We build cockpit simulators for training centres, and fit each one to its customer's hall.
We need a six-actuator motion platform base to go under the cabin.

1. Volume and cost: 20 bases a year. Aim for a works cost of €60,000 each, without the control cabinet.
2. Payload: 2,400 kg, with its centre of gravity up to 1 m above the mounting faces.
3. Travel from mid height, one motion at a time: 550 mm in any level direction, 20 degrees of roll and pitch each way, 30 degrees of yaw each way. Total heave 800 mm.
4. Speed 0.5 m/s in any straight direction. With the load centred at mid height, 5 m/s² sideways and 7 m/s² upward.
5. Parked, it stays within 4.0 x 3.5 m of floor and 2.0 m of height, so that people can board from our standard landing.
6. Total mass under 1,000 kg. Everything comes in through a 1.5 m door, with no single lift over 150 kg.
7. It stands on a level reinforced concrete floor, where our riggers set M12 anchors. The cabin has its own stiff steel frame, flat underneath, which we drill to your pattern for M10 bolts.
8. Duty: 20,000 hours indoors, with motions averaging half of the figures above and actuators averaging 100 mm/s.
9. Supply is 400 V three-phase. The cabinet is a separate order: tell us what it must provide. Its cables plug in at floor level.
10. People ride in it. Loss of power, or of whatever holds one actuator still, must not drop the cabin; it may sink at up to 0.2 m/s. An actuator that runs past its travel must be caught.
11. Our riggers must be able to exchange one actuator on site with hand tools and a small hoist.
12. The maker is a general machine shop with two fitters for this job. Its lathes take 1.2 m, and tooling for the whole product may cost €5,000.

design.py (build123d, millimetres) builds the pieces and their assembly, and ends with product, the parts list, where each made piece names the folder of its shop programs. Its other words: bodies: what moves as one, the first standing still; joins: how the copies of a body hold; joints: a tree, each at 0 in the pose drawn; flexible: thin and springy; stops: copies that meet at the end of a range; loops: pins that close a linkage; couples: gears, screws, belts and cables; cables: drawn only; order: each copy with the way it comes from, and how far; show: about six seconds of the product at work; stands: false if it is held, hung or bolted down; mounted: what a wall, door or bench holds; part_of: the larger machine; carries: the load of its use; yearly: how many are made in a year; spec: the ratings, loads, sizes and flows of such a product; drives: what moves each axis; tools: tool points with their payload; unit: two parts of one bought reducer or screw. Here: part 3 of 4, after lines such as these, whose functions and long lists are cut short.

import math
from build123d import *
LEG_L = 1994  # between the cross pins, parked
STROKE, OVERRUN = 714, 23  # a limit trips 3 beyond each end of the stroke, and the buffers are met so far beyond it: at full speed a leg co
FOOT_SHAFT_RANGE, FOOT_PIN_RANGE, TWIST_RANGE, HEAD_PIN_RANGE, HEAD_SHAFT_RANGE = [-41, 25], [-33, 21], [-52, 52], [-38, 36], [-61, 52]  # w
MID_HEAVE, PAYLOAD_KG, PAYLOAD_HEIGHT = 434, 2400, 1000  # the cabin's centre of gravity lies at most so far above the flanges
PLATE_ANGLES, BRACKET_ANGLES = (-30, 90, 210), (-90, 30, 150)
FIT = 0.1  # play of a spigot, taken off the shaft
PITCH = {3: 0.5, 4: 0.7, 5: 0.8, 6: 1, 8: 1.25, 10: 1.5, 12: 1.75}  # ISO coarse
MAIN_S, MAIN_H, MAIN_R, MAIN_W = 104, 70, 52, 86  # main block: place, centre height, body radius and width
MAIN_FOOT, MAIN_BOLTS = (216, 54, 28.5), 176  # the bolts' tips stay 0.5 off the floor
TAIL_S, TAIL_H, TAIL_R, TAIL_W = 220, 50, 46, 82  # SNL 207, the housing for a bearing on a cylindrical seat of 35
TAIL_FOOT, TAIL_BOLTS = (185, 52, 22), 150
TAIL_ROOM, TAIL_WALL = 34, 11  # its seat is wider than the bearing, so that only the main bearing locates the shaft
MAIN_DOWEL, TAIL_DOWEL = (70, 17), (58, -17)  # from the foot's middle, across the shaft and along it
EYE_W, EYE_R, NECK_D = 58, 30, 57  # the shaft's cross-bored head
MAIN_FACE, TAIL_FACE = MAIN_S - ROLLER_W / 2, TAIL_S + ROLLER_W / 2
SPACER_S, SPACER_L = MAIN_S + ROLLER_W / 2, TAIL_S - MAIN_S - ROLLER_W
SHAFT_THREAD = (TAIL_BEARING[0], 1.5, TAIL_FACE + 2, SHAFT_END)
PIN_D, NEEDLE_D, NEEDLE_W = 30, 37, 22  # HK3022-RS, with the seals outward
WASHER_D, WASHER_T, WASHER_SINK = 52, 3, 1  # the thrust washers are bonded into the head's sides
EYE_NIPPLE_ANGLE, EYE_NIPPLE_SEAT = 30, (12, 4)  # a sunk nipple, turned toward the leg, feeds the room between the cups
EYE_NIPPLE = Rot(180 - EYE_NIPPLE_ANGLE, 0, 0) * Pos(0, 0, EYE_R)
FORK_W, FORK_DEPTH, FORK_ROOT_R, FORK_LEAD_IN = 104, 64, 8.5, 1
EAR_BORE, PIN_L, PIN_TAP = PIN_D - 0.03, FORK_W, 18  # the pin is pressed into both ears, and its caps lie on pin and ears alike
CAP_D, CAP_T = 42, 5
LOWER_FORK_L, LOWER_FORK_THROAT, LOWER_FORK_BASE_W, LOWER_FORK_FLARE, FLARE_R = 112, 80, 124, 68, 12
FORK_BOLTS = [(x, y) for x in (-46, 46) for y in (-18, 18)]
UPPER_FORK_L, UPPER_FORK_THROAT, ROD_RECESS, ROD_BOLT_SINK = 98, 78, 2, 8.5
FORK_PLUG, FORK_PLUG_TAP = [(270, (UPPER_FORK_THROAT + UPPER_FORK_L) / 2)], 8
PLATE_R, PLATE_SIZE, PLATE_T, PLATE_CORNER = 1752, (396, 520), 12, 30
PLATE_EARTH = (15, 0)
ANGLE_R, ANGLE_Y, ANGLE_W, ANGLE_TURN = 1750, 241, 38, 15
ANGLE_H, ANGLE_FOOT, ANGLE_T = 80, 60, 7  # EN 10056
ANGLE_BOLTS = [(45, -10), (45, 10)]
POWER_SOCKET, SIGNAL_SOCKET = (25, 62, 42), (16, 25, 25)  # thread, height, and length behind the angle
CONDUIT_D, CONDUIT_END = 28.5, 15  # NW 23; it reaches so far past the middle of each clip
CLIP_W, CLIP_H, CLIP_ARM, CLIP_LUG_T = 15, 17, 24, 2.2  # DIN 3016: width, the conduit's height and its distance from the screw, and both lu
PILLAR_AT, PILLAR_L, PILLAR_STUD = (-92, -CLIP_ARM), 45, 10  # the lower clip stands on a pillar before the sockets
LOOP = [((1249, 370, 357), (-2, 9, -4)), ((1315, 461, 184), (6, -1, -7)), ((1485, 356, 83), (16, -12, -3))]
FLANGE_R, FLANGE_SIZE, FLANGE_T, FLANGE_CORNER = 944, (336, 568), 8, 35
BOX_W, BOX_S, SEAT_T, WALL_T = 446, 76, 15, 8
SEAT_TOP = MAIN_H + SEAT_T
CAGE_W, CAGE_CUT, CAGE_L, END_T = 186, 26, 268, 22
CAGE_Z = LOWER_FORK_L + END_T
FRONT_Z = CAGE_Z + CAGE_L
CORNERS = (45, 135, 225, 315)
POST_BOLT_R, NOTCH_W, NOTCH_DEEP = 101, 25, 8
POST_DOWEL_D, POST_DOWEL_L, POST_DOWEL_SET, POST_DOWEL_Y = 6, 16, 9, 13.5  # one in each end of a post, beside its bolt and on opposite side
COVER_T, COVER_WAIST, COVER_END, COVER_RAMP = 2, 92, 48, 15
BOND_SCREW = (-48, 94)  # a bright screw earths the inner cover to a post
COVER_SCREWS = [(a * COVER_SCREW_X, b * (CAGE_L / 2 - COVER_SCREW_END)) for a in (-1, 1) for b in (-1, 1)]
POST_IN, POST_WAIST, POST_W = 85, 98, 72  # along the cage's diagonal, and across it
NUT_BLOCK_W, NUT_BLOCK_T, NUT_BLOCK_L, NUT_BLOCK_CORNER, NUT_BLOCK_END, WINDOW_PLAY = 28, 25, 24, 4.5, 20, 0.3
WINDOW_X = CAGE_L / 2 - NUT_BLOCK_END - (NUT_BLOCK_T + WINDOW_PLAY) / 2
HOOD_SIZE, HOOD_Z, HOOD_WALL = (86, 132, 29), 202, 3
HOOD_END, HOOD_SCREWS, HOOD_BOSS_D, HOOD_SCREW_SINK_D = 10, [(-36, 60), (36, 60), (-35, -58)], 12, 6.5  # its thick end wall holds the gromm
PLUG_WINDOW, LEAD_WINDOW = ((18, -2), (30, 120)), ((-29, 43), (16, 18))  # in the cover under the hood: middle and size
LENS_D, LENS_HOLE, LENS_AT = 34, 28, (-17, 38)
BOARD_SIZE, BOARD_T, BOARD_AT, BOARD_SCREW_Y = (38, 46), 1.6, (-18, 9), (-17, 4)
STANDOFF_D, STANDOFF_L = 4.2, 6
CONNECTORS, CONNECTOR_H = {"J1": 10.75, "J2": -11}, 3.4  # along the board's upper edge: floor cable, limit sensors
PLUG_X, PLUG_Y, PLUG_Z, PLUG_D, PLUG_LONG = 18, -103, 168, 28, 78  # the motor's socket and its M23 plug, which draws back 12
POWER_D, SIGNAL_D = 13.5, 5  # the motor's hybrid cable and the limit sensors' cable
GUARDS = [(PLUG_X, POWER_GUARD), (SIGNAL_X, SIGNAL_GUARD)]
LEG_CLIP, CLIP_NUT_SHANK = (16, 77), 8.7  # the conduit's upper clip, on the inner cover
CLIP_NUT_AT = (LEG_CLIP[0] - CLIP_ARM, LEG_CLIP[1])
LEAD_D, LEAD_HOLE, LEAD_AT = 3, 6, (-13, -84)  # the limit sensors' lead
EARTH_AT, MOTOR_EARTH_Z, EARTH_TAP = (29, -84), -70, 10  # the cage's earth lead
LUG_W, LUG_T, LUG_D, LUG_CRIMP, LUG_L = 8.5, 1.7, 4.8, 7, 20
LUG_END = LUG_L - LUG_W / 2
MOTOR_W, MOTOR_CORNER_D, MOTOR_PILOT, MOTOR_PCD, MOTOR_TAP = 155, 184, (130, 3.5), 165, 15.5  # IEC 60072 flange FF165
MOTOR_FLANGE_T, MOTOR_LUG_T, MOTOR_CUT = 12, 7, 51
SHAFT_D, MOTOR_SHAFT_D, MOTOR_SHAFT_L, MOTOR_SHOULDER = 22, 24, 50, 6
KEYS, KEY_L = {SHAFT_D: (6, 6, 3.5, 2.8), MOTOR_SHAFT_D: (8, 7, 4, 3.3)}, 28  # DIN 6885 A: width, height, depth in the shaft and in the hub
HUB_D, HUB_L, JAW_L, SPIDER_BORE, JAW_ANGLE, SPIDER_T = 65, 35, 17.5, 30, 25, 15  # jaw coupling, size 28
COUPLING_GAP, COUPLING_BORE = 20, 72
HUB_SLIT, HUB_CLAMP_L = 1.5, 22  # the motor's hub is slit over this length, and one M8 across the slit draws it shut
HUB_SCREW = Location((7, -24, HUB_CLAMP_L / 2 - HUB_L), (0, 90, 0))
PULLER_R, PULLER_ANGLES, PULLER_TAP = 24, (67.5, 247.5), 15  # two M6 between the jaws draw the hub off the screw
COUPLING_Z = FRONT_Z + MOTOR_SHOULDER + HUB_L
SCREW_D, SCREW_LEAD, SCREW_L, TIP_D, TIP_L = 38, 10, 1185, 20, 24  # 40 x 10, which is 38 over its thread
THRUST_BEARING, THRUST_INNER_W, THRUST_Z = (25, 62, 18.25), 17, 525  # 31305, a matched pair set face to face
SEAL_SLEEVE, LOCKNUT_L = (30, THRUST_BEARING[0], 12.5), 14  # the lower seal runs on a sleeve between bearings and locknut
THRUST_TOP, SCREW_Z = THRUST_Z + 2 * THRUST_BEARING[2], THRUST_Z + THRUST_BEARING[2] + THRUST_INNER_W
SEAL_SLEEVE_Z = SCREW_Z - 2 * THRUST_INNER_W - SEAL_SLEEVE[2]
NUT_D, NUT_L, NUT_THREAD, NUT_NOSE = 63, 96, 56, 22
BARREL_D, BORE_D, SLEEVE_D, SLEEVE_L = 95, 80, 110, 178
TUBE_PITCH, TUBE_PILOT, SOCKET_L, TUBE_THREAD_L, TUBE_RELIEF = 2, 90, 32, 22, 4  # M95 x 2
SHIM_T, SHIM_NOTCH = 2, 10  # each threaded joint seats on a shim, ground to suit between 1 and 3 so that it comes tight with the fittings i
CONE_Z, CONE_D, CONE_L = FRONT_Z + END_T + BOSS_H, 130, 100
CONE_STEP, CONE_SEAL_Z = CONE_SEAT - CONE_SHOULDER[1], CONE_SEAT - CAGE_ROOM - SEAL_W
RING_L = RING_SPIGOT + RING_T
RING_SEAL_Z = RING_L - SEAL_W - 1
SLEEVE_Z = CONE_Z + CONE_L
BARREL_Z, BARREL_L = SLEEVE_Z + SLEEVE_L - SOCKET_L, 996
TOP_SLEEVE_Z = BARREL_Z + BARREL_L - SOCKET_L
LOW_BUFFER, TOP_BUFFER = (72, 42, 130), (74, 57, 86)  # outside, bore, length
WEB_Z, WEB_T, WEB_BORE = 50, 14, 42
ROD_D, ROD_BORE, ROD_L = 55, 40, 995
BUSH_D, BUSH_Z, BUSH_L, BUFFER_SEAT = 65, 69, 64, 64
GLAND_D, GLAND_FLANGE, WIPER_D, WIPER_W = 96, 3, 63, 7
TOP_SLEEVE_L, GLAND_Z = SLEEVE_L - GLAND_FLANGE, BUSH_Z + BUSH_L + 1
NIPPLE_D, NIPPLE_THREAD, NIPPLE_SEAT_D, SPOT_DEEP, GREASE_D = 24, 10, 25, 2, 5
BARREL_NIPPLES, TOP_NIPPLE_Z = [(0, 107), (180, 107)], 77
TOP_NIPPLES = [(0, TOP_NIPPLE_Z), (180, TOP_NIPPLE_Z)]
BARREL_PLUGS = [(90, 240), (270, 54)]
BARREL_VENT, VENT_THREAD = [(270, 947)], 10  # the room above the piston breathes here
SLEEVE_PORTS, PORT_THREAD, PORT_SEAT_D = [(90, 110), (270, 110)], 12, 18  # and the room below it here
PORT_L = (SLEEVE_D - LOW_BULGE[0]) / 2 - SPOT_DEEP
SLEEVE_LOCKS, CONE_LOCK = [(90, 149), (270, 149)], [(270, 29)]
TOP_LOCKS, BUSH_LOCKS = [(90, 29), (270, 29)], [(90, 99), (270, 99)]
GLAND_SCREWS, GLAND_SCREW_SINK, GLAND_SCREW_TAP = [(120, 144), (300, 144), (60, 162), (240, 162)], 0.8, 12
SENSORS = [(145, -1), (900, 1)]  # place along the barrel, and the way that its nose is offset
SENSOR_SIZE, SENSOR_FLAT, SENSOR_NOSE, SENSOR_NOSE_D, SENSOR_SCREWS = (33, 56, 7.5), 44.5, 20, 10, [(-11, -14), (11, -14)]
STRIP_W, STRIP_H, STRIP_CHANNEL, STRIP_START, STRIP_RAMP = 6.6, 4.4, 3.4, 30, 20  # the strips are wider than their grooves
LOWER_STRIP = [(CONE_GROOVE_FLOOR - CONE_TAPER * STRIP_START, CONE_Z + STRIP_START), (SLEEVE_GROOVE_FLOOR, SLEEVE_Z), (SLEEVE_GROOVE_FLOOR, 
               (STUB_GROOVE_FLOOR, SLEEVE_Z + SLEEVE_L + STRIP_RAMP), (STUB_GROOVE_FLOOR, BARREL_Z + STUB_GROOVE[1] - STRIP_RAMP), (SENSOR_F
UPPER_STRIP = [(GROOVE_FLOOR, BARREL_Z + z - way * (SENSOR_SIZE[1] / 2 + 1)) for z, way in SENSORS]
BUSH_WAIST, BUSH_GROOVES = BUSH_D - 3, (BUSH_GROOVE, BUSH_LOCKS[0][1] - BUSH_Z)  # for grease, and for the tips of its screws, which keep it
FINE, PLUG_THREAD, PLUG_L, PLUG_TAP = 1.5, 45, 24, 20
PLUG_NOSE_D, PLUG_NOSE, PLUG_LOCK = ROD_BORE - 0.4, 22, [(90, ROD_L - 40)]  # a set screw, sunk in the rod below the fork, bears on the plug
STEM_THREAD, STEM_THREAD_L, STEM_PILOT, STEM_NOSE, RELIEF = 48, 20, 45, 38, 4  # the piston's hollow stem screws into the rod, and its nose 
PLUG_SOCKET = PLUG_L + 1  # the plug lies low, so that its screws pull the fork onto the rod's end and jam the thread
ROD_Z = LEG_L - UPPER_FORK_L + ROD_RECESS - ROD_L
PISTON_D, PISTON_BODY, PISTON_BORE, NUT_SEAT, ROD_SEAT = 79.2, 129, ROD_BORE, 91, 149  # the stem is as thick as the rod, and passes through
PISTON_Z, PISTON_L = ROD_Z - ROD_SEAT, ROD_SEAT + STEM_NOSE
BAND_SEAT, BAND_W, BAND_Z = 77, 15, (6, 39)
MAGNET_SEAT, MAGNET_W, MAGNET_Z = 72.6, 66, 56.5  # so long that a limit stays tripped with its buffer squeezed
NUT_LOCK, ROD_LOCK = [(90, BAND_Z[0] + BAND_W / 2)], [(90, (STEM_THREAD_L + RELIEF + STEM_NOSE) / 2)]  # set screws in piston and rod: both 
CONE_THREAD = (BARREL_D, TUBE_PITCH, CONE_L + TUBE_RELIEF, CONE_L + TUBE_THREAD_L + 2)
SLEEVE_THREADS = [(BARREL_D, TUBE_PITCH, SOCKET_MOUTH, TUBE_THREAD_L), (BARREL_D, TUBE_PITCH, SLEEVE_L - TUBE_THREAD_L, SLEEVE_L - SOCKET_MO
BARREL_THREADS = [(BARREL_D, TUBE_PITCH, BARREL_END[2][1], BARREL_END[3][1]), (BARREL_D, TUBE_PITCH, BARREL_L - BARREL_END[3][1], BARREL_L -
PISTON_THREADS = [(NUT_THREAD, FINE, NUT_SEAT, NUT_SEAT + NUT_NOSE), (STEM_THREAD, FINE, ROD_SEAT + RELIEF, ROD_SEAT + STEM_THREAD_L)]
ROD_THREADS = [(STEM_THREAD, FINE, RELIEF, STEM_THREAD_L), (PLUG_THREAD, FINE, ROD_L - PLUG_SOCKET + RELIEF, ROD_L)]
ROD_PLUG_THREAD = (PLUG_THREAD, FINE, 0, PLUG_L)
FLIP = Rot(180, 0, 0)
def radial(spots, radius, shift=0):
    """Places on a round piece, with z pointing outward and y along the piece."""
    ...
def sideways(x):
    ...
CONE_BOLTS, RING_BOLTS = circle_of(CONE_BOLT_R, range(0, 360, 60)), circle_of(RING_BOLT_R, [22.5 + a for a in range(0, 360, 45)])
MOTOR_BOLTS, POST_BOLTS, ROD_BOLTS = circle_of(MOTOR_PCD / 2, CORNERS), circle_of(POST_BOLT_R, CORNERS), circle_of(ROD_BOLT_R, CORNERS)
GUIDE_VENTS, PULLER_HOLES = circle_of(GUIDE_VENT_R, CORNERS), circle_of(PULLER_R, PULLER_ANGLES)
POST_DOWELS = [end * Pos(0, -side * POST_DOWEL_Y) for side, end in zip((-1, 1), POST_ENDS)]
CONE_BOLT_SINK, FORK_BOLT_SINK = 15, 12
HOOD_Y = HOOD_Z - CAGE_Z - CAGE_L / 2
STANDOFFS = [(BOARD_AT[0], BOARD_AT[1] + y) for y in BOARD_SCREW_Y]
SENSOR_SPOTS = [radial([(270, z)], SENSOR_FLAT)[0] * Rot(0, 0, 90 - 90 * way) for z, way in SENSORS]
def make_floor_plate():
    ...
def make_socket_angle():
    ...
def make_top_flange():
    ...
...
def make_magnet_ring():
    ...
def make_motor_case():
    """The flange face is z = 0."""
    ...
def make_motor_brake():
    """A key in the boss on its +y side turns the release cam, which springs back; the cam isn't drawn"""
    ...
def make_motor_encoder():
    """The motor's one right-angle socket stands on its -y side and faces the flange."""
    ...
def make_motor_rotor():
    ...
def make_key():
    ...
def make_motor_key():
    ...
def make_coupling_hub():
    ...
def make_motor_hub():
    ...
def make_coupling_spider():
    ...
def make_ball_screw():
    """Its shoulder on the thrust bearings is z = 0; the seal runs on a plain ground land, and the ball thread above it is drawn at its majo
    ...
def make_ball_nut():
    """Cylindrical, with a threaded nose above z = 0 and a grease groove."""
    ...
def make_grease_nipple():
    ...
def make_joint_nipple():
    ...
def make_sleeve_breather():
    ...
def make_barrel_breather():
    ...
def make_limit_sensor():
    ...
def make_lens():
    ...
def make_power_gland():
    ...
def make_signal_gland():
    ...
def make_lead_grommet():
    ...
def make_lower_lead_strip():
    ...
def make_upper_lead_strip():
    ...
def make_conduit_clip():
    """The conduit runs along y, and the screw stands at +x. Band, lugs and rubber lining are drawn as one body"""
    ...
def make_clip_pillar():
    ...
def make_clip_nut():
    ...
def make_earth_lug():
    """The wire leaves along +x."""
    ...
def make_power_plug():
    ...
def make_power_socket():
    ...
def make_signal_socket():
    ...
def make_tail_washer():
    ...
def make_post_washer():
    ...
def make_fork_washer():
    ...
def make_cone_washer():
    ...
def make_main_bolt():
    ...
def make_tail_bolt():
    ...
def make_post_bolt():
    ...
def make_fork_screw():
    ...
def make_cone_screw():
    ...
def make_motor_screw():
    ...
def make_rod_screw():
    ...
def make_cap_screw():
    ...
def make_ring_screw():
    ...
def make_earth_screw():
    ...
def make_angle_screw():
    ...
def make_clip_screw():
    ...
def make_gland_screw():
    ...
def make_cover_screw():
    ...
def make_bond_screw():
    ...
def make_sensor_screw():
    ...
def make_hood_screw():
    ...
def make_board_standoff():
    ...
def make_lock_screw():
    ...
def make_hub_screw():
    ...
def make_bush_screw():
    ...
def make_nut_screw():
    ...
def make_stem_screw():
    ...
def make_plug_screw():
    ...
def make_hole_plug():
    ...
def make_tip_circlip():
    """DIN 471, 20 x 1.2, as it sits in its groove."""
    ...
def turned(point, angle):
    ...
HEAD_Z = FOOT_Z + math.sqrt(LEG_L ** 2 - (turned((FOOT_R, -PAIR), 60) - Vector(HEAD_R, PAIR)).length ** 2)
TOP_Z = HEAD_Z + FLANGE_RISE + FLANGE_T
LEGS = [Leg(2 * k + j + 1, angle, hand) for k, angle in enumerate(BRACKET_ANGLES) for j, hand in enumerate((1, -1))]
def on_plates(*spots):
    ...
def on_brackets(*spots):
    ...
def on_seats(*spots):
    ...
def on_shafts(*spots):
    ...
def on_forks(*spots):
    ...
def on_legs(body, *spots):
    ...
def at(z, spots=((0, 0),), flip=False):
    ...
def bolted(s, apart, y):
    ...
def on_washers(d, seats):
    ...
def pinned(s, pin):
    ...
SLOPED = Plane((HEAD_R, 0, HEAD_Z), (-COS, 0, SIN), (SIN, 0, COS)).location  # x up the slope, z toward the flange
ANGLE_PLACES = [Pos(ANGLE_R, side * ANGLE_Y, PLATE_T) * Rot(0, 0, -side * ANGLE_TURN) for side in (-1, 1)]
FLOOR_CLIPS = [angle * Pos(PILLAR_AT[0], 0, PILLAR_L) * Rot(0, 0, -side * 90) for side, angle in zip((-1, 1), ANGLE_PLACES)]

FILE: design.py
POSTS = [Rot(0, 0, a) * Plane((POST_IN, 0, CAGE_Z + CAGE_L / 2), (0, 0, 1), (1, 0, 0)).location for a in CORNERS]
FACES = {a: radial([(a, CAGE_Z + CAGE_L / 2)], CAGE_W / 2 - COVER_T)[0] for a in (0, 90, 180, 270)}
HOOD_AT = FACES[270] * Pos(0, HOOD_Y, COVER_T)
COVER_CLIP = FACES[270] * Pos(*LEG_CLIP, COVER_T) * Rot(0, 0, 180)
CLIP_SCREW = Pos(CLIP_ARM, 0, CLIP_LUG_T)
BOARD_PLACE = HOOD_AT * Pos(*BOARD_AT, STANDOFF_L - COVER_T)  # on the cover: with the hood off, its plugs lie open
GUARD_PLACES = [HOOD_AT * Location((x, HOOD_SIZE[1] / 2, collar / 2), (-90, 0, 0)) for x, (_, collar, _) in GUARDS]
SENSOR_PLACES = [Pos(0, 0, BARREL_Z) * spot for spot in SENSOR_SPOTS]
KEY_PLACES = {d: Plane((0, d / 2 - KEYS[d][2], z), (0, 0, 1), (0, 1, 0)).location for d, z in ((MOTOR_SHAFT_D, COUPLING_Z - HUB_L / 2), (SHAFT_D, COUPLING_Z + COUPLING_GAP + HUB_L / 2))}
SOCKET_PLACES = {socket: [angle * Location((0, 0, socket[1]), (0, 90, 0)) for angle in ANGLE_PLACES] for socket in (POWER_SOCKET, SIGNAL_SOCKET)}
OVER = Rot(0, 180, 0)
UPPER_FORK_AT = Pos(0, 0, LEG_L) * FLIP
PLATE_LUG = Pos(PLATE_R + PLATE_EARTH[0], PLATE_EARTH[1], PLATE_T)
CAGE_LUGS = [Pos(*EARTH_AT, FRONT_Z) * OVER, radial([(270, FRONT_Z + MOTOR_EARTH_Z)], MOTOR_W / 2)[0] * Rot(0, 0, 90)]
TAIL_SEATS, FORK_SEATS, CONE_SEATS = bolted(TAIL_S, TAIL_BOLTS, TAIL_FOOT[2] - TAIL_H), at(CAGE_Z - FORK_BOLT_SINK, FORK_BOLTS), at(FRONT_Z + CONE_BOLT_SINK, CONE_BOLTS, True)
POST_SEATS = at(FRONT_Z + END_T - NOTCH_DEEP, POST_BOLTS) + at(LOWER_FORK_L + NOTCH_DEEP, POST_BOLTS, True)

PLACES = {
    "Floor plate": on_plates(Pos(PLATE_R, 0, 0)),
    "Socket angle": on_plates(*ANGLE_PLACES),
    "Angle screw": on_plates(*[angle * spot for angle in ANGLE_PLACES for spot in at(ANGLE_T, ANGLE_BOLTS)]),
    "Clip pillar": on_plates(*[clip * Pos(CLIP_ARM, 0, -PILLAR_L) for clip in FLOOR_CLIPS]),
    "Conduit clip": on_plates(*FLOOR_CLIPS) + on_legs("barrel", COVER_CLIP),
    "Clip screw": on_plates(*[clip * CLIP_SCREW for clip in FLOOR_CLIPS]) + on_legs("barrel", COVER_CLIP * CLIP_SCREW),
    "Clip nut": on_legs("barrel", FACES[270] * Pos(*CLIP_NUT_AT) * FLIP),
    "Earth lug": on_plates(PLATE_LUG) + on_legs("barrel", *CAGE_LUGS),
    "Earth screw": on_plates(PLATE_LUG * Pos(0, 0, LUG_T)) + on_legs("barrel", *[lug * Pos(0, 0, LUG_T) for lug in CAGE_LUGS]),
    "Power socket": on_plates(*SOCKET_PLACES[POWER_SOCKET]),
    "Signal socket": on_plates(*SOCKET_PLACES[SIGNAL_SOCKET]),
    "Top flange": on_brackets(Pos(FLANGE_R, 0, TOP_Z - FLANGE_T)),
    "Seat plate": on_brackets(SLOPED * Pos(BOX_S, 0, MAIN_H)),
    "Bracket wall": on_brackets(SLOPED * Plane((BOX_S, 0, SEAT_TOP), (0, 1, 0), (1, 0, 0)).location),
    "Bracket cheek": on_brackets(*[SLOPED * Location((BOX_S + WALL_T, y, SEAT_TOP), (90, 0, 0)) for y in (BOX_W / 2, WALL_T - BOX_W / 2)]),
    "Riser": on_seats(Location((0, -MAIN_H, TAIL_S), (-90, 0, 0))),
    "Main dowel": on_seats(pinned(MAIN_S, MAIN_DOWEL)),
    "Tail dowel": on_seats(pinned(TAIL_S, TAIL_DOWEL)),
    "Main block": on_seats(*at(MAIN_S)),
    "Main bearing outer": on_seats(*at(MAIN_S)),
    "Main bearing inner": on_shafts(*at(MAIN_S)),
    "Tail block": on_seats(*at(TAIL_S)),
    "Tail bearing outer": on_seats(*at(TAIL_S)),
    "Tail bearing inner": on_shafts(*at(TAIL_S)),
    "Tail seal": on_seats(*at(TAIL_S - (TAIL_W - TAIL_WALL) / 2)),
    "End cover": on_seats(*at(TAIL_S + TAIL_W / 2)),
    "Main bolt": on_seats(*bolted(MAIN_S, MAIN_BOLTS, MAIN_FOOT[2] - MAIN_H)),
    "Tail washer": on_seats(*TAIL_SEATS),
    "Tail bolt": on_seats(*on_washers(12, TAIL_SEATS)),
    "Joint shaft": on_shafts(Pos()),
    "Shaft spacer": on_shafts(*at(SPACER_S)),
    "Shaft locknut": on_shafts(*at(TAIL_FACE)),
    "Needle bearing": on_shafts(*sideways(EYE_W / 2 - WASHER_SINK - 1 - NEEDLE_W)),
    "Thrust washer": on_shafts(*sideways(EYE_W / 2 - WASHER_SINK)),
    "Joint nipple": on_shafts(EYE_NIPPLE * Pos(0, 0, -EYE_NIPPLE_SEAT[1])),
    "Cross pin": on_forks(Rot(0, 90, 0)),
    "Pin cap": on_forks(*sideways(PIN_L / 2)),
    "Cap screw": on_forks(*sideways(PIN_L / 2 + CAP_T)),
    "Lower fork": on_legs("barrel", Pos()),
    "Fork washer": on_legs("barrel", *FORK_SEATS),
    "Fork screw": on_legs("barrel", *on_washers(10, FORK_SEATS)),
    "Rear plate": on_legs("barrel", Pos(0, 0, CAGE_Z) * OVER),
    "Power gland": on_legs("barrel", GUARD_PLACES[0]),
    "Signal gland": on_legs("barrel", GUARD_PLACES[1]),
    "Cage post": on_legs("barrel", *POSTS),
    "Nut block": on_legs("barrel", *[post * Pos(side * (WINDOW_X + WINDOW_PLAY / 2), 0, POST_BOLT_R - POST_IN) for post in POSTS for side in (-1, 1)]),
    "Post dowel": on_legs("barrel", *[post * spot * Pos(0, 0, -POST_DOWEL_SET) for post in POSTS for spot in POST_DOWELS]),
    "Post washer": on_legs("barrel", *POST_SEATS),
    "Post bolt": on_legs("barrel", *on_washers(12, POST_SEATS)),
    "Side cover": on_legs("barrel", FACES[0], FACES[180]),
    "Outer cover": on_legs("barrel", FACES[90]),
    "Inner cover": on_legs("barrel", FACES[270]),
    "Cover screw": on_legs("barrel", *[face * spot for face in FACES.values() for spot in at(COVER_T, COVER_SCREWS)]),
    "Bond screw": on_legs("barrel", FACES[270] * Pos(*BOND_SCREW, COVER_T)),
    "Hood": on_legs("barrel", HOOD_AT),
    "Lens": on_legs("barrel", HOOD_AT * Pos(*LENS_AT, HOOD_SIZE[2])),
    "Junction board": on_legs("barrel", BOARD_PLACE),
    "Board standoff": on_legs("barrel", *[HOOD_AT * spot for spot in at(-COVER_T, STANDOFFS)]),
    "Hood screw": on_legs("barrel", *[BOARD_PLACE * Pos(0, y, BOARD_T) for y in BOARD_SCREW_Y], *[HOOD_AT * spot for spot in at(HOOD_WALL, HOOD_SCREWS)]),
    "Front plate": on_legs("barrel", *at(FRONT_Z)),
    "Lead grommet": on_legs("barrel", *at(FRONT_Z, [LEAD_AT])),
    "Motor case": on_legs("barrel", *at(FRONT_Z)),
    "Motor brake": on_legs("barrel", *at(FRONT_Z)),
    "Motor encoder": on_legs("barrel", *at(FRONT_Z)),
    "Motor rotor": on_legs("screw", *at(FRONT_Z)),
    "Motor screw": on_legs("barrel", *at(FRONT_Z - MOTOR_LUG_T, MOTOR_BOLTS, True)),
    "Power plug": on_legs("barrel", Pos(PLUG_X, PLUG_Y, PLUG_Z)),
    "Motor key": on_legs("screw", KEY_PLACES[MOTOR_SHAFT_D]),
    "Motor hub": on_legs("screw", *at(COUPLING_Z)),
    "Hub screw": on_legs("screw", Pos(0, 0, COUPLING_Z) * HUB_SCREW),
    "Key": on_legs("screw", KEY_PLACES[SHAFT_D]),
    "Coupling hub": on_legs("screw", Pos(0, 0, COUPLING_Z + COUPLING_GAP) * OVER),
    "Coupling spider": on_legs("screw", *at(COUPLING_Z + (COUPLING_GAP - SPIDER_T) / 2)),
    "Cone": on_legs("barrel", *at(CONE_Z)),
    "Cone washer": on_legs("barrel", *CONE_SEATS),
    "Cone screw": on_legs("barrel", *on_washers(8, CONE_SEATS)),
    "Cone seal": on_legs("barrel", *at(CONE_Z + CONE_SEAL_Z)),
    "Thrust bearing outer": on_legs("barrel", *at(THRUST_Z), *at(THRUST_TOP, flip=True)),
    "Thrust bearing inner": on_legs("screw", *at(THRUST_Z), *at(THRUST_TOP, flip=True)),
    "Seal sleeve": on_legs("screw", *at(SEAL_SLEEVE_Z)),
    "Screw locknut": on_legs("screw", *at(SEAL_SLEEVE_Z - LOCKNUT_L)),
    "Retaining ring": on_legs("barrel", *at(THRUST_TOP)),
    "Ring screw": on_legs("barrel", *at(THRUST_TOP + RING_L, RING_BOLTS)),
    "Shaft seal": on_legs("barrel", *at(THRUST_TOP + RING_SEAL_Z)),
    "Ball screw": on_legs("screw", *at(SCREW_Z)),
    "Ball nut": on_legs("rod", *at(PISTON_Z + NUT_SEAT)),
    "Tip guide": on_legs("screw", *at(SCREW_Z + SCREW_L)),
    "Tip circlip": on_legs("screw", *at(SCREW_Z + SCREW_L + TIP_L)),
    "Cone shim": on_legs("barrel", *at(SLEEVE_Z - SHIM_T)),
    "Lower sleeve": on_legs("barrel", *at(SLEEVE_Z)),
    "Lower buffer": on_legs("barrel", *at(SLEEVE_Z + WEB_Z + WEB_T)),
    "Sleeve breather": on_legs("barrel", *radial(SLEEVE_PORTS, SLEEVE_D / 2 - SPOT_DEEP, SLEEVE_Z)),
    "Barrel shim": on_legs("barrel", *at(BARREL_Z - SHIM_T), *at(BARREL_Z + BARREL_L)),
    "Barrel": on_legs("barrel", *at(BARREL_Z)),
    "Barrel breather": on_legs("barrel", *radial(BARREL_VENT, BARREL_D / 2, BARREL_Z)),
    "Hole plug": on_legs("barrel", *radial(BARREL_PLUGS, BARREL_D / 2, BARREL_Z), *radial([(90, END_T / 2)], CAGE_W / 2, FRONT_Z))
    + on_legs("rod", UPPER_FORK_AT * radial(FORK_PLUG, FORK_DEPTH / 2)[0]),
    "Lock screw": on_legs("barrel", *radial(SLEEVE_LOCKS + CONE_LOCK, (TUBE_PILOT - FIT) / 2 + 8, SLEEVE_Z), *radial(TOP_LOCKS, (TUBE_PILOT - FIT) / 2 + 8, TOP_SLEEVE_Z)),
    "Nut screw": on_legs("rod", *radial(NUT_LOCK, NUT_D / 2 + 6, PISTON_Z)),
    "Grease nipple": on_legs("barrel", *radial(BARREL_NIPPLES, BARREL_D / 2 - SPOT_DEEP, BARREL_Z), *radial(TOP_NIPPLES, SLEEVE_D / 2 - SPOT_DEEP, TOP_SLEEVE_Z)),
    "Limit sensor": on_legs("barrel", *SENSOR_PLACES),
    "Sensor screw": on_legs("barrel", *[place * spot for place in SENSOR_PLACES for spot in at(SENSOR_SIZE[2] - 2, SENSOR_SCREWS)]),
    "Lower lead strip": on_legs("barrel", Pos(LEAD_AT[0], 0)),
    "Upper lead strip": on_legs("barrel", Pos()),
    "Upper sleeve": on_legs("barrel", *at(TOP_SLEEVE_Z)),
    "Upper buffer": on_legs("barrel", *at(TOP_SLEEVE_Z + BUFFER_SEAT - TOP_BUFFER[2])),
    "Rod bush": on_legs("barrel", *at(TOP_SLEEVE_Z + BUSH_Z)),
    "Bush screw": on_legs("barrel", *radial(BUSH_LOCKS, BUSH_WAIST / 2 + 0.3 + 20, TOP_SLEEVE_Z)),
    "Gland ring": on_legs("barrel", *at(TOP_SLEEVE_Z + GLAND_Z)),
    "Gland screw": on_legs("barrel", *radial(GLAND_SCREWS, SLEEVE_D / 2 - GLAND_SCREW_SINK, TOP_SLEEVE_Z)),
    "Rod wiper": on_legs("barrel", *at(TOP_SLEEVE_Z + SLEEVE_L - WIPER_W)),
    "Piston": on_legs("rod", *at(PISTON_Z)),
    "Guide band": on_legs("rod", *[Pos(0, 0, PISTON_Z + z + 0.1) for z in BAND_Z]),
    "Magnet ring": on_legs("rod", *at(PISTON_Z + MAGNET_Z + 0.1)),
    "Rod": on_legs("rod", *at(ROD_Z)),
    "Stem screw": on_legs("rod", *radial(ROD_LOCK, (STEM_PILOT - 0.05) / 2 + 4, ROD_Z)),
    "Rod plug": on_legs("rod", *at(ROD_Z + ROD_L - PLUG_SOCKET)),
    "Plug screw": on_legs("rod", *radial(PLUG_LOCK, PLUG_NOSE_D / 2 + 6, ROD_Z)),
    "Upper fork": on_legs("rod", UPPER_FORK_AT),
    "Rod screw": on_legs("rod", *at(LEG_L - UPPER_FORK_THROAT - ROD_BOLT_SINK, ROD_BOLTS)),
}


def copies(name, piece):
    return [place * piece for _, _, place in PLACES[name]]


# ================================================================ how it is built and worked
def xyz(vector):
    return list(Vector(vector))


def direction(place, local):
    return (place * Pos(*local)).position - place.position


def named(name, unit):
    """The copies of a piece that are built into a unit, each with its place."""
    return [(f"{name}-{k + 1}", place) for k, (_, own, place) in enumerate(PLACES[name]) if own == unit]


def ids(name, unit):
    return [copy for copy, _ in named(name, unit)]


def put(what, way, travel):
    return {"put": what, "from": xyz(way), "travel": travel}


def fit(name, unit, travel, way=(0, 0, 1), only=slice(None)):
    """Steps that bring copies in along an axis of their own; those that come from one side share a step."""
    sides = {}
    for copy, place in named(name, unit)[only]:
        side = direction(place, way)
        sides.setdefault(tuple(round(v, 3) for v in side), (side, []))[1].append(copy)
    return [put(together, side, travel) for side, together in sides.values()]


def aside(group, steps, way, travel):
    return [{"group": group, "steps": steps}, put([f"@{group}"], way, travel)]


def pairs(kind, first, second):
    """Each copy of the first piece, joined to the copy of the second in its unit."""
    return [[f"{first}-{k + 1}", ids(second, unit)[0], kind] for k, (_, unit, _) in enumerate(PLACES[first])]


def dowelled(name):
    """Each dowel, pressed into its floor plate or seat plate."""
    plates = {f"{end} {leg.n}": ids(plate, unit)[0] for leg in LEGS for end, plate, unit in (("foot", "Floor plate", f"plate {(leg.plate_angle + 30) % 360 - 30}"), ("head", "Seat plate", f"bracket {leg.bracket_angle}"))}
    return [[f"{name}-{k + 1}", plates[unit], "press"] for k, (_, unit, _) in enumerate(PLACES[name])]


def in_ears():
    """Each cross pin, pressed into its fork."""
    return [[ids("Cross pin", f"{end} {leg.n}")[0], ids(fork, f"leg {leg.n}")[0], "press"] for leg in LEGS for end, fork in (("foot", "Lower fork"), ("head", "Upper fork"))]


DOWN, UP = (0, 0, -1), (0, 0, 1)


def joint_steps(unit, axis):
    """A shaft with its needle bearings, its washers and its two blocks."""
    def block(kind):
        return [ids(f"{kind} {part}", unit)[0] for part in ("block", "bearing outer", "bearing inner")]

    return [*fit("Joint shaft", unit, 10), *fit("Needle bearing", unit, 30), *fit("Thrust washer", unit, 5), *fit("Joint nipple", unit, 15),
            put(block("Main"), axis, 200), *fit("Shaft spacer", unit, 140), put(block("Tail") + ids("Tail seal", unit), axis, 80), *fit("Shaft locknut", unit, 35), *fit("End cover", unit, 15)]


def pin_steps(unit):
    return [*fit("Cross pin", unit, FORK_W + 5), *fit("Pin cap", unit, 10), *fit("Cap screw", unit, 25)]


def earth_steps(unit, k):
    return [*fit("Earth lug", unit, 5, only=slice(k, k + 1)), *fit("Earth screw", unit, 15, only=slice(k, k + 1))]


def clip_steps(unit):
    return [*fit("Conduit clip", unit, 10), *fit("Clip screw", unit, 45)]


def key_step(name, leg, way):
    return {"put": ids(name, f"leg {leg.n}"), "path": [xyz(direction(leg.barrel, (0, 5, 0))), xyz(leg.up * way)]}


def leg_steps(leg):
    unit, up, n = f"leg {leg.n}", leg.up, leg.n
    inward, blocks = direction(leg.barrel, (0, -1, 0)), named("Nut block", unit)
    spindle = [put(ids("Ball screw", unit) + ids("Ball nut", unit), up, 10), *fit("Piston", unit, SCREW_L), *fit("Nut screw", unit, 15),
               *fit("Tip guide", unit, 30), *fit("Tip circlip", unit, 10), *fit("Rod", unit, ROD_L), *fit("Stem screw", unit, 15),
               {"put": ids("Guide band", unit), "in_place": "wound"}, {"put": ids("Magnet ring", unit), "in_place": "opened"}, *fit("Rod plug", unit, 55)]
    guide = [*fit("Upper sleeve", unit, 10), *fit("Rod bush", unit, 130), *fit("Bush screw", unit, 30), *fit("Barrel shim", unit, 40, DOWN, slice(1, 2)), *fit("Upper buffer", unit, 70, DOWN)]
    motor = [put([ids(f"Motor {part}", unit)[0] for part in ("case", "brake", "encoder", "rotor")], -up, 10), key_step("Motor key", leg, 45), *fit("Motor hub", unit, 50), *fit("Hub screw", unit, 40)]
    posts = []
    for k, post in enumerate(ids("Cage post", unit)):
        outward, own = direction(blocks[2 * k][1], UP), slice(2 * k, 2 * k + 2)
        posts += [{"group": f"post {n}.{k + 1}", "steps": [put([post], up, 10), put([copy for copy, _ in blocks[own]], outward, 30), *fit("Post dowel", unit, 12, only=own)]},
                  {"put": [f"@post {n}.{k + 1}"], "path": [xyz(up * -10), xyz(outward * 50)]}]
    post_bolts = [[*fit("Post washer", unit, 12, only=end), *fit("Post bolt", unit, 60, only=end)] for end in (slice(4), slice(4, 8))]
    rear = [*fit("Rear plate", unit, 10), *fit("Lower fork", unit, 10, DOWN), *fit("Fork washer", unit, 15), *fit("Fork screw", unit, 40)]
    cover = [*fit("Inner cover", unit, 10), *fit("Board standoff", unit, 10, DOWN), *fit("Clip nut", unit, 5), *fit("Junction board", unit, 10), *fit("Hood screw", unit, 15, only=slice(2))]
    hood = [*fit("Hood", unit, 10), *fit("Lens", unit, 10), put(ids("Power gland", unit) + ids("Signal gland", unit), -inward, 25)]
    return [
        *fit("Cone", unit, 10), *fit("Cone seal", unit, 55), *[put(list(rings), up, 70) for rings in zip(ids("Thrust bearing outer", unit), ids("Thrust bearing inner", unit))],
        *fit("Retaining ring", unit, 20), *fit("Ring screw", unit, 25), *fit("Shaft seal", unit, 12), *fit("Cone shim", unit, 55), *fit("Lower sleeve", unit, 55),
        *fit("Lower buffer", unit, 120), *fit("Barrel shim", unit, 40, only=slice(1)),
        *aside(f"spindle {n}", spindle, up, 280), *fit("Seal sleeve", unit, 110, DOWN), *fit("Screw locknut", unit, 110, DOWN), key_step("Key", leg, -70), *fit("Coupling hub", unit, 80),
        *fit("Barrel", unit, 1250), *aside(f"guide {n}", guide, up, 280), *fit("Lock screw", unit, 15), *fit("Gland ring", unit, 130), *fit("Gland screw", unit, 20),
        *fit("Rod wiper", unit, 90), *fit("Sleeve breather", unit, 15), *fit("Barrel breather", unit, 10), *fit("Grease nipple", unit, 12),
        *fit("Limit sensor", unit, 10), *fit("Sensor screw", unit, 15), put(ids("Lower lead strip", unit) + ids("Upper lead strip", unit), inward, 10),
        *fit("Upper fork", unit, 10, DOWN), *fit("Rod screw", unit, 130), *fit("Plug screw", unit, 15),
        *fit("Front plate", unit, 15, DOWN), *fit("Cone washer", unit, 20), *fit("Cone screw", unit, 50), *fit("Hole plug", unit, 10), *fit("Lead grommet", unit, 30, DOWN), *earth_steps(unit, 0),
        *fit("Coupling spider", unit, 70, DOWN), *aside(f"motor {n}", motor, -up, 70), *fit("Motor screw", unit, 280), *earth_steps(unit, 1), *posts, *post_bolts[0],
        *aside(f"rear {n}", rear, -up, 10), *post_bolts[1],
        *fit("Side cover", unit, 10), *fit("Outer cover", unit, 10), *aside(f"cover {n}", cover, inward, 25), *fit("Cover screw", unit, 12), *fit("Bond screw", unit, 12),
        {"put": ids("Power plug", unit), "path": [xyz(up * 13), xyz(inward * 30)]}, *aside(f"hood {n}", hood, inward, 30), *fit("Hood screw", unit, 35, only=slice(2, 5)), *clip_steps(unit),
        *aside(f"foot {n}", joint_steps(f"foot {n}", leg.foot_axis), -up, 70), *pin_steps(f"foot {n}"),
        *aside(f"head {n}", joint_steps(f"head {n}", leg.head_axis), up, 70), *pin_steps(f"head {n}")]


def bolt_steps(unit):
    return [*fit("Main bolt", unit, 75), *fit("Tail washer", unit, 20), *fit("Tail bolt", unit, 75), *fit("Main dowel", unit, 75), *fit("Tail dowel", unit, 75)]


def order():
    steps, plates = [], [f"plate {angle}" for angle in PLATE_ANGLES]
    for unit in plates:
        steps += [*fit("Floor plate", unit, 10), *earth_steps(unit, 0)]
    for leg in LEGS:
        steps += [*fit("Riser", f"foot {leg.n}", 10), *aside(f"leg {leg.n}", leg_steps(leg), UP, 60), *bolt_steps(f"foot {leg.n}")]
    for unit in plates:
        steps += [*fit("Socket angle", unit, 10), *fit("Angle screw", unit, 45), *fit("Power socket", unit, 25, DOWN), *fit("Signal socket", unit, 25, DOWN),
                  *fit("Clip pillar", unit, 15), *clip_steps(unit)]
    for angle in BRACKET_ANGLES:
        unit, legs = f"bracket {angle}", [leg for leg in LEGS if leg.bracket_angle == angle]
        bracket = [*fit("Top flange", unit, 10), put(ids("Bracket cheek", unit), DOWN, 10), *fit("Bracket wall", unit, 10, DOWN), *fit("Seat plate", unit, 10, DOWN)]
        steps += [step for leg in legs for step in fit("Riser", f"head {leg.n}", 10, DOWN)]
        steps += aside(unit, bracket, direction(legs[0].seats["head"], (0, -1, 0)), 60)
        steps += [step for leg in legs for step in bolt_steps(f"head {leg.n}")]
    return steps


def bodies():
    members = {"floor": []}
    for name, places in PLACES.items():
        for k, (body, _, _) in enumerate(places):
            members.setdefault(body, []).append(f"{name}-{k + 1}")
    return members


def hinge(name, on, moves, point, axis, limits=None):
    return {"name": name, "type": "hinge", "on": on, "moves": moves, "at": xyz(point), "axis": xyz(axis), **({"range": limits} if limits else {})}


def leg_joints(leg):
    n = leg.n
    return [hinge(f"foot shaft {n}", "floor", f"foot {n}", leg.foot, leg.foot_axis, sorted(leg.hand * a for a in FOOT_SHAFT_RANGE)),
            hinge(f"foot pin {n}", f"foot {n}", f"barrel {n}", leg.foot, leg.foot_pin, FOOT_PIN_RANGE),
            {"name": f"leg {n}", "type": "turn-slide", "on": f"barrel {n}", "moves": f"rod {n}", "at": xyz(leg.foot), "axis": xyz(leg.up), "range": {"slide": [-OVERRUN, STROKE + OVERRUN], "turn": TWIST_RANGE}},
            hinge(f"motor {n}", f"barrel {n}", f"screw {n}", leg.foot, leg.up),
            hinge(f"head pin {n}", f"rod {n}", f"head {n}", leg.head, leg.head_pin, HEAD_PIN_RANGE)]


def pose(seconds, surge=0, sway=0, heave=0, roll=0, pitch=0, yaw=0):
    """The six strokes that put the platform so far from its middle height."""
    place = Pos(sway, surge, HEAD_Z + MID_HEAVE + heave) * Rot(pitch, roll, yaw) * Pos(0, 0, -HEAD_Z)
    return {"move": {f"leg {leg.n}.slide": round(((place * Pos(leg.head)).position - leg.foot).length - LEG_L, 1) for leg in LEGS}, "seconds": seconds}

def leg_cables(leg):
    """The motor's and the signal cable leave the hood and loop to the floor sockets in one conduit, clipped at both ends; the sensors' lead ends on the junction board; an earth lead joins motor and cage."""
    def on_leg(*points):
        return [[f"barrel {leg.n}", xyz((leg.barrel * Pos(*p)).position), xyz(direction(leg.barrel, way).normalized())] for p, way in points]

    def on_floor(*points):
        return [["floor", xyz(turned((r, -leg.hand * y, z), leg.plate_angle)), xyz(turned((a, -leg.hand * b, c), leg.plate_angle).normalized())] for (r, y, z), (a, b, c) in points]

    def cable(d, through, finish="black rubber"):
        return {"d": d, "finish": finish, "through": through}

    def through_guard(k):
        return [(xyz((GUARD_PLACES[k] * Pos(0, 0, z)).position), UP) for z in (-HOOD_END - 2, GUARDS[k][1][2])]

    def by_angle(x, height):
        return xyz((Pos(ANGLE_R, ANGLE_Y, PLATE_T) * Rot(0, 0, -ANGLE_TURN) * Pos(x, 0, height)).position), xyz(turned((1, 0, 0), -ANGLE_TURN))

    def in_conduit(across, back, rise):
        """From end to end, so far off its axis in the two clips. In the loop both cables are drawn on the axis"""
        upper = [(xyz((COVER_CLIP * Pos(-across, y, CLIP_H - back)).position), UP) for y in (CONDUIT_END, -CLIP_W / 2)]
        return on_leg(*upper) + on_floor(*LOOP, *[by_angle(PILLAR_AT[0] + x, PILLAR_L + CLIP_H + rise) for x in (-CLIP_W / 2, CONDUIT_END)])

    def in_socket(socket):
        return on_floor(by_angle(-socket[2], socket[1]))

    def on_board(name):
        return xyz((BOARD_PLACE * Pos(CONNECTORS[name], BOARD_SIZE[1] / 2, BOARD_T + CONNECTOR_H)).position), UP

    def under_strip(x, underside):
        """Near both ends of each straight run."""
        runs = [(Vector(x, -r0 - STRIP_CHANNEL / 2, z0), Vector(x, -r1 - STRIP_CHANNEL / 2, z1)) for (r0, z0), (r1, z1) in zip(underside, underside[1:])]
        return [(xyz(point), xyz(b - a)) for a, b in runs for point in (a + (b - a).normalized() * 4, b - (b - a).normalized() * 4)]

    def at_sensor(x, k, way):
        return (x, -SENSOR_FLAT - LEAD_D / 2 - 0.3, BARREL_Z + SENSORS[k][0] + way * SENSOR_SIZE[1] / 2), UP

    def in_lug(place, way):
        return xyz((place * Pos(LUG_END, 0, LUG_D / 2)).position), xyz(direction(place, (way, 0, 0)))

    in_window = xyz((HOOD_AT * Pos(LEAD_WINDOW[0]) * Pos(0, 3, 0)).position), (0, 3, 2)
    return [
        cable(CONDUIT_D, in_conduit(0, 0, 0), "black plastic"),
        cable(POWER_D, on_leg(((PLUG_X, PLUG_Y, PLUG_Z + PLUG_LONG - 3), UP), *through_guard(0)) + in_conduit(2, 4, 2) + in_socket(POWER_SOCKET)),
        cable(SIGNAL_D, on_leg(on_board("J1"), *through_guard(1)) + in_conduit(-7, 0, -8) + in_socket(SIGNAL_SOCKET)),
        cable(LEAD_D, on_leg(on_board("J2"), in_window, ((LEAD_WINDOW[0][0], LEAD_AT[1], HOOD_Z + HOOD_SIZE[1] / 2), UP), ((*LEAD_AT, FRONT_Z - 20), UP), ((*LEAD_AT, FRONT_Z + END_T), UP),
                             *under_strip(LEAD_AT[0], LOWER_STRIP), at_sensor(LEAD_AT[0], 0, -1))),
        cable(4, on_leg(in_lug(CAGE_LUGS[0], 1), ((-3, EARTH_AT[1], FRONT_Z - 20), DOWN), in_lug(CAGE_LUGS[1], -1)), "green plastic"),
        cable(LEAD_D, on_leg(at_sensor(0, 0, 1), *under_strip(0, UPPER_STRIP), at_sensor(0, 1, -1)))]


def thread(male, d, pitch, start, end, x=0, y=0):
    return {"male": male, "d": d, "pitch": pitch, "from": [x, y, start], "to": [x, y, end]}


def made(folder, material, finish, *threads):
    return {"folder": folder, "material": material, "finish": finish, **({"threads": list(threads)} if threads else {})}


def bought(name, material, finish, grams, *threads):
    return {"bought": name, "material": material, "finish": finish, "grams": grams, **({"threads": list(threads)} if threads else {})}


if __name__ == "__main__":
    assembly = Compound(children=[
        *copies("Floor plate", make_floor_plate()),  # Floor plate
        *copies("Socket angle", make_socket_angle()),  # Socket angle
        *copies("Earth lug", make_earth_lug()),  # Earth lug
        *copies("Earth screw", make_earth_screw()),  # Earth screw
        *copies("Angle screw", make_angle_screw()),  # Angle screw
        *copies("Clip pillar", make_clip_pillar()),  # Clip pillar
        *copies("Conduit clip", make_conduit_clip()),  # Conduit clip
        *copies("Clip screw", make_clip_screw()),  # Clip screw
        *copies("Clip nut", make_clip_nut()),  # Clip nut
        *copies("Power socket", make_power_socket()),  # Power socket
        *copies("Signal socket", make_signal_socket()),  # Signal socket
        *copies("Top flange", make_top_flange()),  # Top flange
        *copies("Seat plate", make_seat_plate()),  # Seat plate
        *copies("Bracket wall", make_bracket_wall()),  # Bracket wall
        *copies("Bracket cheek", make_bracket_cheek()),  # Bracket cheek
        *copies("Riser", make_riser()),  # Riser
        *copies("Main dowel", make_main_dowel()),  # Main dowel
        *copies("Tail dowel", make_tail_dowel()),  # Tail dowel
        *copies("Main block", make_main_block()),  # Main block
        *copies("Main bearing outer", make_main_bearing_outer()),  # Main bearing outer
        *copies("Main bearing inner", make_main_bearing_inner()),  # Main bearing inner
        *copies("Tail block", make_tail_block()),  # Tail block
        *copies("Tail bearing outer", make_tail_bearing_outer()),  # Tail bearing outer
        *copies("Tail bearing inner", make_tail_bearing_inner()),  # Tail bearing inner
        *copies("Tail seal", make_tail_seal()),  # Tail seal
        *copies("End cover", make_end_cover()),  # End cover
        *copies("Main bolt", make_main_bolt()),  # Main bolt
        *copies("Tail washer", make_tail_washer()),  # Tail washer
        *copies("Tail bolt", make_tail_bolt()),  # Tail bolt
        *copies("Joint shaft", make_joint_shaft()),  # Joint shaft
        *copies("Shaft spacer", make_shaft_spacer()),  # Shaft spacer
        *copies("Shaft locknut", make_shaft_locknut()),  # Shaft locknut
        *copies("Needle bearing", make_needle_bearing()),  # Needle bearing
        *copies("Thrust washer", make_thrust_washer()),  # Thrust washer
        *copies("Joint nipple", make_joint_nipple()),  # Joint nipple
        *copies("Cross pin", make_cross_pin()),  # Cross pin
        *copies("Pin cap", make_pin_cap()),  # Pin cap
        *copies("Cap screw", make_cap_screw()),  # Cap screw
        *copies("Lower fork", make_lower_fork()),  # Lower fork
        *copies("Fork washer", make_fork_washer()),  # Fork washer
        *copies("Fork screw", make_fork_screw()),  # Fork screw
        *copies("Rear plate", make_rear_plate()),  # Rear plate
        *copies("Power gland", make_power_gland()),  # Power gland
        *copies("Signal gland", make_signal_gland()),  # Signal gland
        *copies("Cage post", make_cage_post()),  # Cage post
        *copies("Nut block", make_nut_block()),  # Nut block
        *copies("Post dowel", make_post_dowel()),  # Post dowel
        *copies("Post washer", make_post_washer()),  # Post washer
        *copies("Post bolt", make_post_bolt()),  # Post bolt
        *copies("Side cover", make_side_cover()),  # Side cover
        *copies("Outer cover", make_outer_cover()),  # Outer cover
        *copies("Inner cover", make_inner_cover()),  # Inner cover
        *copies("Cover screw", make_cover_screw()),  # Cover screw
        *copies("Bond screw", make_bond_screw()),  # Bond screw
        *copies("Hood", make_hood()),  # Hood
        *copies("Lens", make_lens()),  # Lens
        *copies("Junction board", make_junction_board()),  # Junction board
        *copies("Board standoff", make_board_standoff()),  # Board standoff
        *copies("Hood screw", make_hood_screw()),  # Hood screw
        *copies("Front plate", make_front_plate()),  # Front plate
        *copies("Lead grommet", make_lead_grommet()),  # Lead grommet
        *copies("Motor case", make_motor_case()),  # Motor case
        *copies("Motor brake", make_motor_brake()),  # Motor brake
        *copies("Motor encoder", make_motor_encoder()),  # Motor encoder
        *copies("Motor rotor", make_motor_rotor()),  # Motor rotor
        *copies("Motor screw", make_motor_screw()),  # Motor screw
        *copies("Power plug", make_power_plug()),  # Power plug
        *copies("Motor key", make_motor_key()),  # Motor key
        *copies("Motor hub", make_motor_hub()),  # Motor hub
        *copies("Key", make_key()),  # Key
        *copies("Coupling hub", make_coupling_hub()),  # Coupling hub
        *copies("Hub screw", make_hub_screw()),  # Hub screw
        *copies("Coupling spider", make_coupling_spider()),  # Coupling spider
        *copies("Cone", make_cone()),  # Cone
        *copies("Cone washer", make_cone_washer()),  # Cone washer
        *copies("Cone screw", make_cone_screw()),  # Cone screw
        *copies("Cone seal", make_cone_seal()),  # Cone seal
        *copies("Thrust bearing outer", make_thrust_bearing_outer()),  # Thrust bearing outer
        *copies("Thrust bearing inner", make_thrust_bearing_inner()),  # Thrust bearing inner
        *copies("Seal sleeve", make_seal_sleeve()),  # Seal sleeve
        *copies("Screw locknut", make_screw_locknut()),  # Screw locknut
        *copies("Retaining ring", make_retaining_ring()),  # Retaining ring
        *copies("Ring screw", make_ring_screw()),  # Ring screw
        *copies("Shaft seal", make_shaft_seal()),  # Shaft seal
        *copies("Ball screw", make_ball_screw()),  # Ball screw
        *copies("Ball nut", make_ball_nut()),  # Ball nut
        *copies("Tip guide", make_tip_guide()),  # Tip guide
        *copies("Tip circlip", make_tip_circlip()),  # Tip circlip
        *copies("Cone shim", make_cone_shim()),  # Cone shim
        *copies("Lower sleeve", make_lower_sleeve()),  # Lower sleeve
        *copies("Lower buffer", make_lower_buffer()),  # Lower buffer
        *copies("Sleeve breather", make_sleeve_breather()),  # Sleeve breather
        *copies("Barrel shim", make_barrel_shim()),  # Barrel shim
        *copies("Barrel", make_barrel()),  # Barrel
        *copies("Barrel breather", make_barrel_breather()),  # Barrel breather
        *copies("Hole plug", make_hole_plug()),  # Hole plug
        *copies("Lock screw", make_lock_screw()),  # Lock screw
        *copies("Nut screw", make_nut_screw()),  # Nut screw
        *copies("Grease nipple", make_grease_nipple()),  # Grease nipple
        *copies("Limit sensor", make_limit_sensor()),  # Limit sensor
        *copies("Sensor screw", make_sensor_screw()),  # Sensor screw
        *copies("Lower lead strip", make_lower_lead_strip()),  # Lower lead strip
        *copies("Upper lead strip", make_upper_lead_strip()),  # Upper lead strip
        *copies("Upper sleeve", make_upper_sleeve()),  # Upper sleeve
        *copies("Upper buffer", make_upper_buffer()),  # Upper buffer
        *copies("Rod bush", make_rod_bush()),  # Rod bush
        *copies("Bush screw", make_bush_screw()),  # Bush screw
        *copies("Gland ring", make_gland_ring()),  # Gland ring
        *copies("Gland screw", make_gland_screw()),  # Gland screw
        *copies("Rod wiper", make_rod_wiper()),  # Rod wiper
        *copies("Piston", make_piston()),  # Piston
        *copies("Guide band", make_guide_band()),  # Guide band
        *copies("Magnet ring", make_magnet_ring()),  # Magnet ring
        *copies("Rod", make_rod()),  # Rod
        *copies("Stem screw", make_stem_screw()),  # Stem screw
        *copies("Rod plug", make_rod_plug()),  # Rod plug
        *copies("Plug screw", make_plug_screw()),  # Plug screw
        *copies("Upper fork", make_upper_fork()),  # Upper fork
        *copies("Rod screw", make_rod_screw()),  # Rod screw
    ])

PLATE_STEEL, BLACK, BRIGHT, ALUMINIUM = "structural steel S355", "black paint", "chrome", "aluminium 6061-T6"
MAIN_UNIT = "plummer block unit 50 x 70 high with spherical roller bearing 22210, locating, greased, with one reamed dowel hole"
TAIL_UNIT = "plummer block unit SNL 207, 35 x 50 high with spherical roller bearing 22207, floating, greased, with a split lip seal for a 45 shoulder and one reamed dowel hole"
THRUST_UNIT = "steep taper roller bearing 31305, 25 x 62 x 18.25, 46.6 kN dynamic, of a pair matched face to face with light preload"
MOTOR_UNIT = "AC servo motor, 155 flange, 400 V 5.7 kW, 27 N m continuous at standstill and 18 N m at 3000 rpm, 70 N m peak, with 24 V 48 N m brake with hand release, thermal protector and single-cable battery-free multi-turn absolute encoder"
SCREW_UNIT = "ball screw 40 x 10, 38 over the thread, right hand, with lightly preloaded cylindrical nut of six loaded turns, ends machined, 86 kN dynamic, 132 kN static"
FORCE_PER_NM = 0.9 * 2000 * math.pi / SCREW_LEAD

product = {
    "name": "Six-leg electric motion base, 2,400 kg",
    "yearly": 20,
    "pieces": {
        "Floor plate": made("floor_plate", PLATE_STEEL, BLACK),
        "Socket angle": made("socket_angle", "mild steel S235", BLACK),
        "Top flange": made("top_flange", PLATE_STEEL, BLACK),
        "Seat plate": made("seat_plate", PLATE_STEEL, BLACK),
        "Bracket wall": made("bracket_wall", PLATE_STEEL, BLACK),
        "Bracket cheek": made("bracket_cheek", PLATE_STEEL, BLACK),
        "Riser": made("riser", "mild steel S235", BLACK),
        "Joint shaft": made("joint_shaft", "alloy steel 42CrMo4", BRIGHT, thread(True, *SHAFT_THREAD)),  # rough-turned, then quenched and tempered to a yield of at least 800 MPa
        "Shaft spacer": made("shaft_spacer", "free-cutting steel 11SMnPb30", BRIGHT),
        "Cross pin": made("cross_pin", "hardened shaft steel", "ground steel"),  # ground h6 bar, 60 HRC at the skin from end to end
        "Pin cap": made("pin_cap", "free-cutting steel 11SMnPb30", BRIGHT),
        "Lower fork": made("lower_fork", "steel C45", BRIGHT),
        "Upper fork": made("upper_fork", "steel C45", BRIGHT),
        "Rear plate": made("rear_plate", ALUMINIUM, "aluminium"),
        "Front plate": made("front_plate", ALUMINIUM, "aluminium"),
        "Cage post": made("cage_post", "aluminium 6063-T6", BLACK),
        "Nut block": made("nut_block", "steel C45", "zinc steel"),
        "Side cover": made("side_cover", "steel DC01", BLACK),
        "Outer cover": made("outer_cover", "steel DC01", BLACK),
        "Inner cover": made("inner_cover", "steel DC01", BLACK),
        "Hood": made("hood", "PA12", "black plastic"),
        "Junction board": made("junction_board", "FR4", "green"),
        "Cone": made("cone", "steel C45", BLACK, thread(True, *CONE_THREAD)),
        "Cone shim": made("cone_shim", PLATE_STEEL, "ground steel"),
        "Barrel shim": made("barrel_shim", PLATE_STEEL, "ground steel"),
        "Retaining ring": made("retaining_ring", "steel C45", "blackened steel"),
        "Lower sleeve": made("lower_sleeve", PLATE_STEEL, BLACK, *[thread(False, *t) for t in SLEEVE_THREADS]),
        "Barrel": made("barrel", PLATE_STEEL, BLACK, *[thread(True, *t) for t in BARREL_THREADS]),
        "Upper sleeve": made("upper_sleeve", PLATE_STEEL, BLACK, thread(False, *SLEEVE_THREADS[0])),
        "Rod bush": made("rod_bush", "phosphor bronze", "bronze"),
        "Gland ring": made("gland_ring", ALUMINIUM, "aluminium"),
        "Piston": made("piston", "steel C45", "blackened steel", thread(False, *PISTON_THREADS[0]), thread(True, *PISTON_THREADS[1])),
        "Rod": made("rod", "steel C45", BRIGHT, *[thread(False, *t) for t in ROD_THREADS]),
        "Rod plug": made("rod_plug", "alloy steel 42CrMo4", "blackened steel", thread(True, *ROD_PLUG_THREAD)),
        "Tip guide": made("tip_guide", "acetal (POM)", "white plastic"),
        "Main block": bought(MAIN_UNIT, "cast iron", BLACK, 5000),
        "Main bearing outer": bought(MAIN_UNIT, "bearing steel 100Cr6", "steel", 215),
        "Main bearing inner": bought(MAIN_UNIT, "bearing steel 100Cr6", "steel", 415),
        "Tail block": bought(TAIL_UNIT, "cast iron", BLACK, 3000),
        "Tail bearing outer": bought(TAIL_UNIT, "bearing steel 100Cr6", "steel", 165),
        "Tail bearing inner": bought(TAIL_UNIT, "bearing steel 100Cr6", "steel", 280),
        "Tail seal": bought(TAIL_UNIT, "TPU", "black rubber", 8),
        "End cover": bought("snap-in end cover for a 56.5 bore", "PA6", "black plastic", 16),
        "Main dowel": bought("hardened pull dowel pin 10 m6 x 40, steel, ISO 8735", "bearing steel 100Cr6", "blackened steel", 22),
        "Tail dowel": bought("hardened pull dowel pin 10 m6 x 55, steel, ISO 8735", "bearing steel 100Cr6", "blackened steel", 31),
        "Shaft locknut": bought("self-locking slotted nut M35 x 1.5, 52 x 11", "steel C45", "blackened steel", 90, thread(False, *SHAFT_THREAD[:2], 0, 11)),
        "Needle bearing": bought("drawn cup needle bearing HK3022-RS, 30 x 37 x 22, with a lip seal at one end", "bearing steel 100Cr6", "steel", 43),
        "Thrust washer": bought("plain bearing thrust washer 30 x 52 x 3, graphite bronze", "phosphor bronze", "bronze", 35),
        "Joint nipple": bought("flush grease nipple DIN 3405 A M6", "free-cutting steel 11SMnPb30", "zinc steel", 2, thread(True, 6, PITCH[6], -6, 0)),
        "Thrust bearing outer": bought(THRUST_UNIT, "bearing steel 100Cr6", "steel", 105),
        "Thrust bearing inner": bought(THRUST_UNIT, "bearing steel 100Cr6", "steel", 170),
        "Seal sleeve": bought("hardened and ground inner ring LR 25 x 30 x 12.5", "bearing steel 100Cr6", "ground steel", 20),
        "Screw locknut": bought("self-locking slotted nut M25 x 1.5, 38 x 14", "steel C45", "blackened steel", 65, thread(False, THRUST_BEARING[0], FINE, 0, LOCKNUT_L)),
        "Shaft seal": bought("rotary shaft seal 32 x 47 x 7, NBR", "rubber NBR", "black rubber", 8),
        "Cone seal": bought("rotary shaft seal 30 x 47 x 7, NBR", "rubber NBR", "black rubber", 9),
        "Rod wiper": bought("rod wiper 55 x 63 x 7, metal cased, NBR", "rubber NBR", "black rubber", 9),
        "Lower buffer": bought("polyurethane buffer ring 72 x 42 x 130, 55 Shore D, 1.7 kN/mm, with bonded steel face", "TPU", "yellow rubber", 490),  # drawn as one body
        "Upper buffer": bought("polyurethane buffer ring 74 x 57 x 86, 55 Shore D, 1.6 kN/mm", "TPU", "yellow rubber", 185),
        "Guide band": {**bought("guide tape 15 x 1.5, bronze-filled PTFE", "PTFE", "brown plastic", 14), "flexible": True},
        "Magnet ring": bought("split rubber-bonded ferrite magnet ring 78.6 x 72.6 x 66", "rubber NBR", "dark grey rubber", 165),
        "Motor case": bought(MOTOR_UNIT, "aluminium 6063-T6", BLACK, 11200,
                             {"male": False, "d": 5, "pitch": PITCH[5], "from": [0, -MOTOR_W / 2, MOTOR_EARTH_Z], "to": [0, EARTH_TAP - MOTOR_W / 2, MOTOR_EARTH_Z]}),
        "Motor brake": bought(MOTOR_UNIT, "steel C45", BLACK, 3400),
        "Motor encoder": bought(MOTOR_UNIT, "aluminium 6063-T6", BLACK, 750, thread(True, 23, 1, PLUG_Z - FRONT_Z, PLUG_Z - FRONT_Z + 12, PLUG_X, PLUG_Y)),
        "Motor rotor": bought(MOTOR_UNIT, "steel C45", "steel", 5700),
        "Motor key": bought("parallel key DIN 6885 A 8 x 7 x 28", "steel C45", "steel", 12),
        "Motor hub": bought("backlash-free jaw coupling size 28, slit clamping hub with bore 24 H7 and keyway, 90 N m by friction", ALUMINIUM, "aluminium", 270,
                            {"male": False, "d": 8, "pitch": PITCH[8], "from": [-HUB_SLIT / 2, *xyz(HUB_SCREW.position)[1:]], "to": [-20, *xyz(HUB_SCREW.position)[1:]]}),
        "Key": bought("parallel key DIN 6885 A 6 x 6 x 28", "steel C45", "steel", 8),
        "Coupling hub": bought("backlash-free jaw coupling size 28, hub with bore 22 H7, keyway and two puller threads", ALUMINIUM, "aluminium", 300,
                               *[thread(False, 6, PITCH[6], 0, -PULLER_TAP, x, y) for x, y in PULLER_HOLES]),
        "Coupling spider": bought("spider for jaw coupling size 28, 64 Shore D, 200 N m", "TPU", "green rubber", 30),
        "Ball screw": bought(SCREW_UNIT, "hardened shaft steel", "steel", 10200, thread(True, THRUST_BEARING[0], FINE, COUPLING_Z + COUPLING_GAP + HUB_L - SCREW_Z, SEAL_SLEEVE_Z - SCREW_Z - 1)),
        "Ball nut": bought(SCREW_UNIT, "bearing steel 100Cr6", "steel", 1600, thread(True, NUT_THREAD, FINE, 3, NUT_NOSE)),
        "Grease nipple": bought("cone-head grease nipple on a collar 24, M10 x 1", "free-cutting steel 11SMnPb30", "zinc steel", 30, thread(True, NIPPLE_THREAD, 1, -5, 0)),
        "Sleeve breather": bought("breather plug M12 x 1.5 with sintered filter", "brass C360", "nickel", 10, thread(True, PORT_THREAD, FINE, -PORT_L, 0)),
        "Barrel breather": bought("flush breather plug M10 x 1 with sintered filter", "brass C360", "nickel", 3, thread(True, VENT_THREAD, 1, -7, 0)),
        "Limit sensor": bought("magnetic limit sensor 24 V 0.3 W, PNP normally closed, with teach-in switch point and through terminals", ALUMINIUM, "aluminium", 35),
        "Lens": bought("domed indicator lens 34, for a 28 hole", "PC", "#b9d3e6 plastic", 5),
